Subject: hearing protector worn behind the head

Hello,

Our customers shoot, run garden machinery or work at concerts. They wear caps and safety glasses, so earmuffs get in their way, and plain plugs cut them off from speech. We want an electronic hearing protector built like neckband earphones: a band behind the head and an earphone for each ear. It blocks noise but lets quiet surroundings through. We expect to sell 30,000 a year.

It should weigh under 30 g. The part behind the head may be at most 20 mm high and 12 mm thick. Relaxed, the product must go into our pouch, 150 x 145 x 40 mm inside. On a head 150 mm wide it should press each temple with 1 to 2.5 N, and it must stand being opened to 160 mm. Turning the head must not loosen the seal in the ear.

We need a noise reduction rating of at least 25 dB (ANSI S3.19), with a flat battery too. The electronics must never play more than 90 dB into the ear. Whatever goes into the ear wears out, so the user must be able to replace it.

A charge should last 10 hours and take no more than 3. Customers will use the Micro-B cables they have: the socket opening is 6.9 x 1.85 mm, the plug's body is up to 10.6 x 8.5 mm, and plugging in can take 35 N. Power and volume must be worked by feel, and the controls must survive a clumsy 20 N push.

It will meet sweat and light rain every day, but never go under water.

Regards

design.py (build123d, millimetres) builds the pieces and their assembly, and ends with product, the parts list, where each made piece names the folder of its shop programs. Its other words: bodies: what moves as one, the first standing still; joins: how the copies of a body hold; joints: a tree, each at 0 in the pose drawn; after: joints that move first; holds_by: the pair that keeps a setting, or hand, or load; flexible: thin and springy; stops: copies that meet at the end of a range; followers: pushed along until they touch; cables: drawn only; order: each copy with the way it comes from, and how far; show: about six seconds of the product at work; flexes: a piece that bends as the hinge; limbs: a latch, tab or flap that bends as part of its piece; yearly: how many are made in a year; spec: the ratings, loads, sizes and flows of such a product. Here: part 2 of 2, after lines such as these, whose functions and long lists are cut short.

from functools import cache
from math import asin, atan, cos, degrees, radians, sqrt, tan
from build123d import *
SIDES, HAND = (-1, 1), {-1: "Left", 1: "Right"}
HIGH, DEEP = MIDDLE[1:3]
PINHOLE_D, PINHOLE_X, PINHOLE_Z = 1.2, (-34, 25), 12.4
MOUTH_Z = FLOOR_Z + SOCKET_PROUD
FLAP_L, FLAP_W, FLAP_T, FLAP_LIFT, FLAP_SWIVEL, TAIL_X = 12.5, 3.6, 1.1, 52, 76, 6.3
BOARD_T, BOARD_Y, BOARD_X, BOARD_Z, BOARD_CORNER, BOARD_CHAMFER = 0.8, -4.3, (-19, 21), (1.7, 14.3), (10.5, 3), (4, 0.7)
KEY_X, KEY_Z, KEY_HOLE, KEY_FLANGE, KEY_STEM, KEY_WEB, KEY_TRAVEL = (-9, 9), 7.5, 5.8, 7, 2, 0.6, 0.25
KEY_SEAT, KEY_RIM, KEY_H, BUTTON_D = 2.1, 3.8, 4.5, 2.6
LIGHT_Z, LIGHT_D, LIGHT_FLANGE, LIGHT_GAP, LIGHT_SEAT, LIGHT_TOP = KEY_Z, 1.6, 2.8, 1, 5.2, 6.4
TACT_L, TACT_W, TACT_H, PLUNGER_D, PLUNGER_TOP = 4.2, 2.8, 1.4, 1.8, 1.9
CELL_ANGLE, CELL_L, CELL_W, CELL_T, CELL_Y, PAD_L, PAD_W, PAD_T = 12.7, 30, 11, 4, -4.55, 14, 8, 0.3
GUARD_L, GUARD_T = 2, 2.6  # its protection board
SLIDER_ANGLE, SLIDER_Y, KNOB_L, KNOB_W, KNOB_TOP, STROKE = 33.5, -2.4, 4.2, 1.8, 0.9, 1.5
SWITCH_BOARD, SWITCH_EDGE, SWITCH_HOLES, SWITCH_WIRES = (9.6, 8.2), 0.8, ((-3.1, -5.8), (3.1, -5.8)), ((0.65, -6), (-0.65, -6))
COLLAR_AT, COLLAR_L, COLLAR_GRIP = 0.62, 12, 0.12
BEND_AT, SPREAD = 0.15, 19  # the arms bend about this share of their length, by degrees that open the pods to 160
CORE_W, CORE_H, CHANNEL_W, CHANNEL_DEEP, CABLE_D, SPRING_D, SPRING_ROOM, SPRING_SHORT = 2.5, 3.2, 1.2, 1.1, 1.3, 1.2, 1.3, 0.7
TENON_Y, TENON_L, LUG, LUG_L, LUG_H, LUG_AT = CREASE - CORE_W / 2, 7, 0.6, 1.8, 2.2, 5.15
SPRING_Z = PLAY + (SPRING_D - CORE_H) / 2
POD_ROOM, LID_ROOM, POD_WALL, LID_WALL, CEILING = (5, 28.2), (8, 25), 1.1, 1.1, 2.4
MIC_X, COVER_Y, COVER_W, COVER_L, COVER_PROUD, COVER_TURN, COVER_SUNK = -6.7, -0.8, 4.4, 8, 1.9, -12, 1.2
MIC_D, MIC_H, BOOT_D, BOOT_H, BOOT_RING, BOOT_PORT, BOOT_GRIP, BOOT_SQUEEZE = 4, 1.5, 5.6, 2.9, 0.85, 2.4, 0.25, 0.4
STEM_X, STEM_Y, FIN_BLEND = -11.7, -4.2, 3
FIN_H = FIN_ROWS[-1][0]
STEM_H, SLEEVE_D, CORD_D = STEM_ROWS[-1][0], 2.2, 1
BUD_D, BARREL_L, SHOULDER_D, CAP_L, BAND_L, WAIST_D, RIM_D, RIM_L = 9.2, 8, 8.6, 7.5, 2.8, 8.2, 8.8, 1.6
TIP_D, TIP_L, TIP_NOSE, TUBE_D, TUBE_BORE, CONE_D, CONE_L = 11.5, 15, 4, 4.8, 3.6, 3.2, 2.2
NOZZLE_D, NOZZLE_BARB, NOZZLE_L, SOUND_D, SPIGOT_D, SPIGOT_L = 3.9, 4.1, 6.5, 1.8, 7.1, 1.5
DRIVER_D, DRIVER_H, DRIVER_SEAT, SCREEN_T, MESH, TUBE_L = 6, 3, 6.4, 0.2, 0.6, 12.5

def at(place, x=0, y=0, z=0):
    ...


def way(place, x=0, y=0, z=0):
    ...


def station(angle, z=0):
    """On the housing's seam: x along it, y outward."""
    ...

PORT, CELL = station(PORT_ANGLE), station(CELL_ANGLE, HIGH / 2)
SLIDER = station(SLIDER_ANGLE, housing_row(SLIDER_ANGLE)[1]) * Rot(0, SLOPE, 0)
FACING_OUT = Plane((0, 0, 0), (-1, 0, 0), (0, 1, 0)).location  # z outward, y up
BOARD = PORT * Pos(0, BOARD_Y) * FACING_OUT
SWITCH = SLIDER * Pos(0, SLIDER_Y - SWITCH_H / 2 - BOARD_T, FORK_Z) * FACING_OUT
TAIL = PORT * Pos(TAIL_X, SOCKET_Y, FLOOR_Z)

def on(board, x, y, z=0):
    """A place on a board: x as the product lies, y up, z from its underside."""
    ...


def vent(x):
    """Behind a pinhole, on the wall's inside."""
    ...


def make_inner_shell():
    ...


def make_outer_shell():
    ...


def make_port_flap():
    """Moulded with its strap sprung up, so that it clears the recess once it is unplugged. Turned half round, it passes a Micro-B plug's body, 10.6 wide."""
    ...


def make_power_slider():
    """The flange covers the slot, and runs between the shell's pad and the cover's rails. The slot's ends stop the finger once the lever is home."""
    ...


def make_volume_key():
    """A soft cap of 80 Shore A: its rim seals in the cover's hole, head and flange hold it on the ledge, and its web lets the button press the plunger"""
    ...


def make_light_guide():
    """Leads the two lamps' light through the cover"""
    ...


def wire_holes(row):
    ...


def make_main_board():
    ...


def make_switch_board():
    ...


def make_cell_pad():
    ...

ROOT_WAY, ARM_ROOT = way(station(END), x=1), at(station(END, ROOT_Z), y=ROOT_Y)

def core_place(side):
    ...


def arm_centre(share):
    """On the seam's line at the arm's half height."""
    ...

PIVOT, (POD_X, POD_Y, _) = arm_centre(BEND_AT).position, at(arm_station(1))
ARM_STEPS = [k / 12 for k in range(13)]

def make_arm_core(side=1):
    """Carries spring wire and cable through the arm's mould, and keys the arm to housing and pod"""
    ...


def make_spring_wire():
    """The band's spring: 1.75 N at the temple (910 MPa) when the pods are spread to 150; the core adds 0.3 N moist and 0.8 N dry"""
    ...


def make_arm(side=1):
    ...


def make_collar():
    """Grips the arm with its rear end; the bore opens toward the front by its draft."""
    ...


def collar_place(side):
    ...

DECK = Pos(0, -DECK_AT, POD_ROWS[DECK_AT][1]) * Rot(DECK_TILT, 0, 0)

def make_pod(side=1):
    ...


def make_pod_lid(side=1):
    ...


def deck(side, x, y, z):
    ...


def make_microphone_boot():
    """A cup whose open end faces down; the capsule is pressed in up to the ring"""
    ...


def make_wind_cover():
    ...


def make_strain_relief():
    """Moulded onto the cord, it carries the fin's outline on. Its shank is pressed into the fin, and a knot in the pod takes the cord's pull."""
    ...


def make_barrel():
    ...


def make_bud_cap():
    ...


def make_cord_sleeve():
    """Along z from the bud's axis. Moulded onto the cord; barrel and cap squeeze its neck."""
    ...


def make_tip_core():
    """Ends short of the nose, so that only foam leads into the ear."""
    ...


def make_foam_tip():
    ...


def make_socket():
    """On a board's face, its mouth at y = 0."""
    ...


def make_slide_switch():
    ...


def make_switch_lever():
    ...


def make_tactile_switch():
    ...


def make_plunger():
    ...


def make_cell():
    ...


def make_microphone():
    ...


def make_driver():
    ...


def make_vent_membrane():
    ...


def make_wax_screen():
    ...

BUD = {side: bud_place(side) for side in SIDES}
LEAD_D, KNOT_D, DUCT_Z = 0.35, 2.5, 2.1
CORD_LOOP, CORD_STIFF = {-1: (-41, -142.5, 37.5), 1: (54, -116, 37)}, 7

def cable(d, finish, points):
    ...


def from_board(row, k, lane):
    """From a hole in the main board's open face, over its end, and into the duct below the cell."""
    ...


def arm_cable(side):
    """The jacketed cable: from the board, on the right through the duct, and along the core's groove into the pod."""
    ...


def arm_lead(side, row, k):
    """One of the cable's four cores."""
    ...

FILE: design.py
def wiring():
    colours, found = ("red plastic", "black plastic", "white plastic"), []
    for side in SIDES:
        pod = lambda x, y, z: deck(side, x, y, z).position
        knot = pod(STEM_X + 0.6, STEM_Y, -CEILING - 1.6)
        for k in (0, 1):
            pad = (MIC_X + 1.6 * (k - 0.5), 0, -CEILING - BOOT_RING - MIC_H)
            found += [cable(LEAD_D, colours[k], arm_lead(side, "microphone", k) + [pod(-3 - k / 2, 1.6, -4.5), pod(-3.6, 0.5 - k, -5.6), pod(*pad[:2], pad[2] - 0.9), pod(*pad)]),
                      cable(LEAD_D, colours[k], arm_lead(side, "driver", k) + [pod(x, y, -3.4 - k / 2) for x, y in ((-3, 2), (-4, -2), (-7, -3.8))] + [knot]),
                      cable(LEAD_D, colours[k], [at(BUD[side], 0.8), at(BUD[side], 0, 2.4 * (k - 0.5), 1.5), at(BUD[side], 0, 2.4 * (k - 0.5), DRIVER_SEAT - DRIVER_H)])]
        found.append(cable(CABLE_D, SOFT, arm_cable(side)))
        outlet = BUD[side] * Pos(BUD_D / 2 + CONE_L)
        loop = Edge.make_bezier(pod(STEM_X, STEM_Y, STEM_H), pod(STEM_X, STEM_Y, STEM_H + CORD_STIFF), CORD_LOOP[side], at(outlet, CORD_STIFF), at(outlet))
        found.append(cable(CORD_D, SOFT, [knot, *(pod(STEM_X, STEM_Y, z) for z in (-CEILING, FIN_H, STEM_H - 2)), *(loop @ s for s in ARM_STEPS), at(BUD[side], 0.8)]))
        found += [cable(KNOT_D, SOFT, [knot, pod(STEM_X + 0.6, STEM_Y, -CEILING - 0.2)]), cable(KNOT_D, SOFT, [at(BUD[side]), at(BUD[side], 1.4)])]  # knots take the pull
    for k, hole in enumerate(wire_holes("cell")):
        tab = at(CELL, -CELL_L / 2 - GUARD_L, CELL_Y + 2.2, hole[1] - HIGH / 2 - 1)
        found.append(cable(LEAD_D, colours[k], [at(on(BOARD, *hole, BOARD_T)), at(on(BOARD, *hole, BOARD_T), -0.9, 0, 0.5), tab]))
    for k, hole in enumerate(SWITCH_WIRES):
        spot, duct = on(SWITCH, *hole, BOARD_T), [at(station(a, DUCT_Z), y=-3 - k / 2) for a in range(3, 25, 7)] + [at(station(28, DUCT_Z + 1), y=-2.4)]
        found.append(cable(LEAD_D, colours[0], from_board("switch", k, 5 + 2 * k) + duct + [at(spot, z=0.9), at(spot)]))
    return found


if __name__ == "__main__":
    assembly = Compound(children=[
        Location() * make_inner_shell(),  # Inner shell-1
        Location() * make_outer_shell(),  # Outer shell-1
        *[vent(x) * make_vent_membrane() for x in PINHOLE_X],  # Vent membrane
        TAIL * Rot(0, 0, -FLAP_SWIVEL) * make_port_flap(),  # Port flap-1
        SLIDER * Pos(STROKE / 2, SLIDER_Y) * make_power_slider(),  # Power slider-1
        SWITCH * make_switch_board(),  # Switch board-1
        on(SWITCH, 0, 0, BOARD_T) * make_slide_switch(),  # Slide switch-1
        on(SWITCH, STROKE / 2, 0, BOARD_T) * make_switch_lever(),  # Switch lever-1
        BOARD * make_main_board(),  # Main board-1
        on(BOARD, 0, MOUTH_Z, BOARD_T) * make_socket(),  # Socket-1
        *[on(BOARD, x, KEY_Z, BOARD_T) * make_tactile_switch() for x in KEY_X],  # Tactile switch
        *[on(BOARD, x, KEY_Z, BOARD_T) * make_plunger() for x in KEY_X],  # Plunger
        *[on(BOARD, x, KEY_Z, BOARD_T + PLUNGER_TOP) * make_volume_key() for x in KEY_X],  # Volume key
        on(BOARD, 0, LIGHT_Z, BOARD_T) * make_light_guide(),  # Light guide-1
        CELL * Pos(0, CELL_Y - PAD_T) * FACING_OUT * make_cell_pad(),  # Cell pad-1
        CELL * Pos(0, CELL_Y) * FACING_OUT * make_cell(),  # Cell-1
        core_place(-1) * make_arm_core(-1),  # Left arm core-1
        core_place(1) * make_arm_core(1),  # Right arm core-1
        *[core_place(side) * Pos(0, 0, SPRING_Z) * Rot(0, 180 * (side < 0), 0) * make_spring_wire() for side in SIDES],  # Spring wire
        Location() * make_arm(-1),  # Left arm-1
        Location() * make_arm(1),  # Right arm-1
        *[collar_place(side) * make_collar() for side in SIDES],  # Collar
        Pos(-POD_X, POD_Y) * make_pod(-1),  # Left pod-1
        Pos(POD_X, POD_Y) * make_pod(1),  # Right pod-1
        Pos(-POD_X, POD_Y) * make_pod_lid(-1),  # Left pod lid-1
        Pos(POD_X, POD_Y) * make_pod_lid(1),  # Right pod lid-1
        *[deck(side, MIC_X, 0, -CEILING) * make_microphone_boot() for side in SIDES],  # Microphone boot
        *[deck(side, MIC_X, 0, -CEILING - BOOT_RING - MIC_H) * make_microphone() for side in SIDES],  # Microphone
        *[deck(side, MIC_X, COVER_Y, 0) * Rot(0, 0, side * COVER_TURN) * make_wind_cover() for side in SIDES],  # Wind cover
        *[deck(side, STEM_X, STEM_Y, 0) * Rot(0, 0, 180 * (side < 0)) * make_strain_relief() for side in SIDES],  # Strain relief
        *[BUD[side] * make_barrel() for side in SIDES],  # Barrel
        *[BUD[side] * make_bud_cap() for side in SIDES],  # Bud cap
        *[BUD[side] * Rot(0, 90, 0) * make_cord_sleeve() for side in SIDES],  # Cord sleeve
        *[BUD[side] * Pos(0, 0, DRIVER_SEAT - DRIVER_H) * make_driver() for side in SIDES],  # Driver
        *[BUD[side] * Pos(0, 0, BARREL_L + NOZZLE_L) * make_wax_screen() for side in SIDES],  # Wax screen
        *[BUD[side] * Pos(0, 0, BARREL_L) * make_tip_core() for side in SIDES],  # Tip core
        *[BUD[side] * Pos(0, 0, BARREL_L) * make_foam_tip() for side in SIDES],  # Foam tip
    ])


def made(folder, material, finish):
    return {"folder": folder, "material": material, "finish": finish}


def put(*copies, source=(0, 0, 1), travel=15):
    return {"put": list(copies), "from": list(source), "travel": travel}


def side_steps(side, n):
    """One arm with its pod, and one earbud, each built aside."""
    # The cord comes with relief and sleeve moulded on; it is knotted, and its splices soldered and sleeved, before lid and cap go on
    hand, up, axis = HAND[side], way(DECK, z=1), way(BUD[side], z=1)
    root = way(core_place(side), side * ROOT_WAY.X, ROOT_WAY.Y)
    slide = [arm_centre(s).position for s in (COLLAR_AT, (COLLAR_AT + 1) / 2, 1)]
    moves = [[side * (b - a).X, (b - a).Y, (b - a).Z] for a, b in zip(slide, slide[1:])] + [[0, -2 * TENON_L, 0]]
    return [{"group": f"{hand} side", "steps": [
                put(f"{hand} arm core-1"), put(f"Spring wire-{n}", source=way(core_place(side), z=-1)), {"put": [f"{hand} arm-1"], "in_place": "poured"}, {"put": [f"Collar-{n}"], "path": moves},
                put(f"{hand} pod-1", source=(-side, 0, 0)), put(f"Strain relief-{n}", source=up),
                {"group": f"{hand} microphone", "steps": [put(f"Microphone boot-{n}"), put(f"Microphone-{n}", source=-up)]},
                put(f"@{hand} microphone", source=(side, 0, 0)), put(f"Wind cover-{n}", source=up), put(f"{hand} pod lid-1", source=(side, 0, 0))]},
            put(f"@{hand} side", source=root),
            {"group": f"{hand} bud", "steps": [
                put(f"Barrel-{n}"), put(f"Wax screen-{n}", source=axis), put(f"Driver-{n}", source=-axis), put(f"Cord sleeve-{n}", source=-axis), put(f"Bud cap-{n}", source=-axis),
                {"group": f"{hand} tip", "steps": [put(f"Tip core-{n}"), put(f"Foam tip-{n}", source=axis, travel=20)]}, put(f"@{hand} tip", source=axis, travel=20)]},
            put(f"@{hand} bud", travel=40)]

def side_joins(side, n):
    # The core's lug holds it in the pod; the glue, on primed nylon, only fills the play
    hand = HAND[side]
    return [[f"{hand} arm-1", f"{hand} arm core-1", "overmould"], [f"{hand} arm core-1", "Inner shell-1", "snap"], [f"Collar-{n}", f"{hand} arm-1", "press"],
            [f"{hand} pod-1", f"{hand} arm core-1", "glue"], [f"{hand} pod lid-1", f"{hand} pod-1", "glue"], [f"Strain relief-{n}", f"{hand} pod-1", "press"],
            [f"Microphone boot-{n}", f"{hand} pod-1", "glue"], [f"Microphone-{n}", f"Microphone boot-{n}", "press"], [f"Wind cover-{n}", f"{hand} pod-1", "glue"],
            [f"Bud cap-{n}", f"Barrel-{n}", "glue"], [f"Driver-{n}", f"Barrel-{n}", "glue"], [f"Wax screen-{n}", f"Barrel-{n}", "glue"],
            [f"Tip core-{n}", f"Barrel-{n}", "press"], [f"Foam tip-{n}", f"Tip core-{n}", "overmould"], [f"Tactile switch-{n}", "Main board-1", "solder"],
            [f"Volume key-{n}", "Outer shell-1", "press"]]


MATT, GLOSS, SOFT = "#171a24 plastic", "#0f1015 plastic", "#1a1c24 rubber"
SLIDE_SWITCH, TACTILE = "slide switch SPDT, side knob, 6.7 x 2.6 x 1.4, 1.5 stroke with detents, 6 V 0.3 A", "tactile switch 4.2 x 2.8 x 1.9, 2 N, own return dome, 12 V 50 mA"
CARRIED = ("Collar", "Microphone boot", "Microphone", "Wind cover", "Strain relief", "Barrel", "Bud cap", "Cord sleeve", "Driver", "Wax screen", "Tip core", "Foam tip")
BENDING = [f"{hand} {layer}" for hand in ("left", "right") for layer in ("core", "skin", "wire")]
OUTWARD, KEYS = way(PORT, y=1), ("louder", "softer")
KEY_TILT = 3.5

product = {
    "name": "Behind-the-head electronic hearing protector",
    "yearly": 30000,
    "pieces": {
        "Inner shell": made("inner_shell", "PC-ABS", MATT),
        "Outer shell": made("outer_shell", "PC-ABS", MATT),
        "Port flap": made("port_flap", "TPE", SOFT),
        "Power slider": made("power_slider", "ABS", MATT),
        "Volume key": made("volume_key", "TPE", SOFT),
        "Light guide": made("light_guide", "PC", "clear"),
        "Main board": made("main_board", "FR4", "green plastic"),
        "Switch board": made("switch_board", "FR4", "green plastic"),
        "Cell pad": made("cell_pad", "foam", "grey foam"),  # double-sided acrylic foam tape
        **{f"{hand} {name}": made(f"{hand} {name}".lower().replace(" ", "_"), material, finish) for hand in HAND.values()
           for name, material, finish in (("arm core", "PA6", "black plastic"), ("arm", "TPE", SOFT), ("pod", "PC-ABS", MATT), ("pod lid", "PC-ABS", GLOSS))},
        "Spring wire": {**made("spring_wire", "stainless spring steel 301", "steel"), "flexible": True},
        "Collar": made("collar", "PA6", MATT),
        "Microphone boot": made("microphone_boot", "rubber EPDM", "black rubber"),
        "Wind cover": made("wind_cover", "foam", "#26282f foam"),  # reticulated polyurethane
        "Strain relief": made("strain_relief", "TPE", SOFT),
        "Barrel": made("barrel", "ABS", GLOSS),
        "Bud cap": made("bud_cap", "ABS", GLOSS),
        "Cord sleeve": made("cord_sleeve", "TPE", SOFT),
        "Tip core": made("tip_core", "TPU", "black plastic"),
        "Foam tip": made("foam_tip", "foam", "#1f1c1f foam"),  # slow-recovery polyurethane
        "Socket": {"bought": "USB Micro-B receptacle, 5 V 1 A", "material": "stainless steel 304", "finish": "steel", "grams": 0.25},
        "Slide switch": {"bought": SLIDE_SWITCH, "finish": "steel", "grams": 0.08},
        "Switch lever": {"bought": SLIDE_SWITCH, "finish": "black plastic", "grams": 0.01},
        "Tactile switch": {"bought": TACTILE, "finish": "steel", "grams": 0.02},
        "Plunger": {"bought": TACTILE, "finish": "black plastic", "grams": 0.01},
        "Cell": {"bought": "lithium-polymer cell 401130, 3.7 V 100 mAh, with protection circuit and thermistor", "finish": "aluminium", "grams": 2.5},
        "Microphone": {"bought": "electret microphone capsule 4 x 1.5, -40 dB, 2 V 0.2 mA, with water-repellent cloth", "finish": "aluminium", "grams": 0.06},
        "Driver": {"bought": "moving-coil earphone speaker 6 x 3, 150 ohm 5 mW, 100 dB at 1 mW", "finish": "steel", "grams": 0.3},
        "Vent membrane": {"bought": "water-repellent vent membrane 2.6 with adhesive ring", "material": "fabric", "finish": "#050506 plastic", "grams": 0.01},
        "Wax screen": {"bought": "acoustic mesh disc 3.4 with adhesive ring", "material": "fabric", "finish": "black plastic", "grams": 0.01},
    },
    "bodies": {"frame": ["Inner shell-1"], "flap": ["Port flap-1"], "slider": ["Power slider-1", "Switch lever-1"],
               **{f"{key} key": [f"Plunger-{n}"] for n, key in enumerate(KEYS, 1)},
               **{f"{hand.lower()} end": [f"{hand} pod-1", f"{hand} pod lid-1", *(f"{name}-{n}" for name in CARRIED)] for n, hand in enumerate(HAND.values(), 1)},
               **{f"{hand.lower()} arm": [f"{hand} arm-1"] for hand in HAND.values()}, "left spring": ["Spring wire-1"], "right spring": ["Spring wire-2"]},
    "joins": [["Outer shell-1", "Inner shell-1", "glue"], ["Socket-1", "Main board-1", "solder"], ["Slide switch-1", "Switch board-1", "solder"],
              ["Main board-1", "Inner shell-1", "glue"], ["Switch board-1", "Inner shell-1", "glue"],
              ["Light guide-1", "Outer shell-1", "glue"], ["Cell pad-1", "Inner shell-1", "glue"], ["Cell-1", "Cell pad-1", "glue"],
              *[[f"Vent membrane-{n}", "Inner shell-1", "glue"] for n in (1, 2)],
              *side_joins(-1, 1), *side_joins(1, 2)],
    "joints": [
        *[{"name": f"{hand.lower()} {layer}", "type": "hinge", "on": "frame", "moves": f"{hand.lower()} {body}", "at": [side * PIVOT.X, PIVOT.Y, PIVOT.Z], "axis": [0, 0, side],
           "range": [0, SPREAD], "flexes": copy} for n, (side, hand) in enumerate(HAND.items(), 1)
          for layer, body, copy in (("core", "end", f"{hand} arm core-1"), ("skin", "arm", f"{hand} arm-1"), ("wire", "spring", f"Spring wire-{n}"))],
        {"name": "swivel", "type": "hinge", "on": "frame", "moves": "flap", "at": at(TAIL), "axis": [0, 0, 1], "holds_by": ["Port flap-1", "Inner shell-1"]},
        {"name": "power", "type": "slide", "on": "frame", "moves": "slider", "at": at(SLIDER, y=SLIDER_Y), "axis": way(SLIDER, x=-1), "range": [0, STROKE],
         "holds_by": ["Slide switch-1", "Switch lever-1"]},
        *[{"name": f"{key} switch", "type": "slide", "on": "frame", "moves": f"{key} key", "at": at(on(BOARD, x, KEY_Z)), "axis": -OUTWARD, "range": [0, KEY_TRAVEL],
           "holds_by": [f"Tactile switch-{n}", f"Plunger-{n}"]} for n, (key, x) in enumerate(zip(KEYS, KEY_X), 1)]],
    "limbs": [{"name": "shut", "of": "Port flap-1", "box": [[-FLAP_L, -3, 0.02], [-0.02, 3, FLAP_L]], "at": at(TAIL), "axis": way(TAIL * Rot(0, 0, -FLAP_SWIVEL), y=-1), "range": [0, FLAP_LIFT], "after": {"swivel": FLAP_SWIVEL}},
              *[{"name": key, "of": f"Volume key-{n}", "box": [[-1.5, -1.5, -1], [1.5, 1.5, KEY_H + 1]], "axis": [0, 0, -1], "range": [0, KEY_TILT],
                 "at": at(on(BOARD, x, KEY_Z, BOARD_T + PLUNGER_TOP), KEY_HOLE / 2, 0, KEY_RIM)} for n, (key, x) in enumerate(zip(KEYS, KEY_X), 1)]],
    # The slider has 0.1 to spare at each end
    "stops": [*[{"joint": "power", "at": end, "between": ["Power slider-1", "Inner shell-1"]} for end in (0, STROKE)],
              *[{"joint": f"{key} switch", "at": KEY_TRAVEL, "between": [f"Plunger-{n}", f"Tactile switch-{n}"]} for n, key in enumerate(KEYS, 1)]],
    "followers": [{"joint": f"{key} switch", "between": [f"Plunger-{n}", key], "toward": -1} for n, key in enumerate(KEYS, 1)],
    "cables": wiring(),
    "order": [
        put("Inner shell-1"), put("Vent membrane-1", "Vent membrane-2", source=(0, 1, 0)), {"put": ["Power slider-1"], "path": [[0, 0, -2.8], way(SLIDER, y=12)]},
        {"group": "switch", "steps": [put("Switch board-1"), put("Slide switch-1", "Switch lever-1", source=way(SLIDER, y=1))]}, put("@switch", source=way(SLIDER, y=1)),
        {"group": "main", "steps": [put("Main board-1"), put("Socket-1", source=OUTWARD), *[put(f"Tactile switch-{n}", f"Plunger-{n}", source=OUTWARD) for n in (1, 2)]]},
        put("@main", source=OUTWARD), put("Port flap-1"), *side_steps(-1, 1), *side_steps(1, 2),
        put("Cell pad-1", source=way(CELL, y=1)), put("Cell-1", source=way(CELL, y=1)),
        {"group": "cover", "steps": [put("Outer shell-1"), put("Volume key-1", "Volume key-2", "Light guide-1", source=-OUTWARD)]}, put("@cover", source=(0, 1, 0))],
    "show": [{"light": True, "seconds": 0.8}, {"move": {"swivel": FLAP_SWIVEL}, "seconds": 1}, {"move": {"shut": FLAP_LIFT}, "seconds": 0.7}, {"move": dict.fromkeys(BENDING, SPREAD), "seconds": 0.8}, {"move": {"power": STROKE}, "seconds": 0.6},
             *[{"move": {key: to}, "seconds": 0.25} for key in KEYS for to in (KEY_TILT, 0)],
             {"move": {"power": 0}, "seconds": 0.6}, {"move": dict.fromkeys(BENDING, 0), "seconds": 0.6}, {"move": {"shut": 0}, "seconds": 0.6}, {"move": {"swivel": 0}, "seconds": 0.8}],
    "spec": {"size": [136, 128, 27], "grams": 23, "volts": 3.7, "watts": 0.03, "run_hours": 12,
             "loads": [{"on": "Right pod-1", "newtons": 2.5, "way": [1, 0, 0]}, {"on": "Socket-1", "newtons": 35, "way": [0, 0, -1]},
                       {"joint": "power", "newtons": 20}, {"joint": "louder", "newtons": 20}]},
}
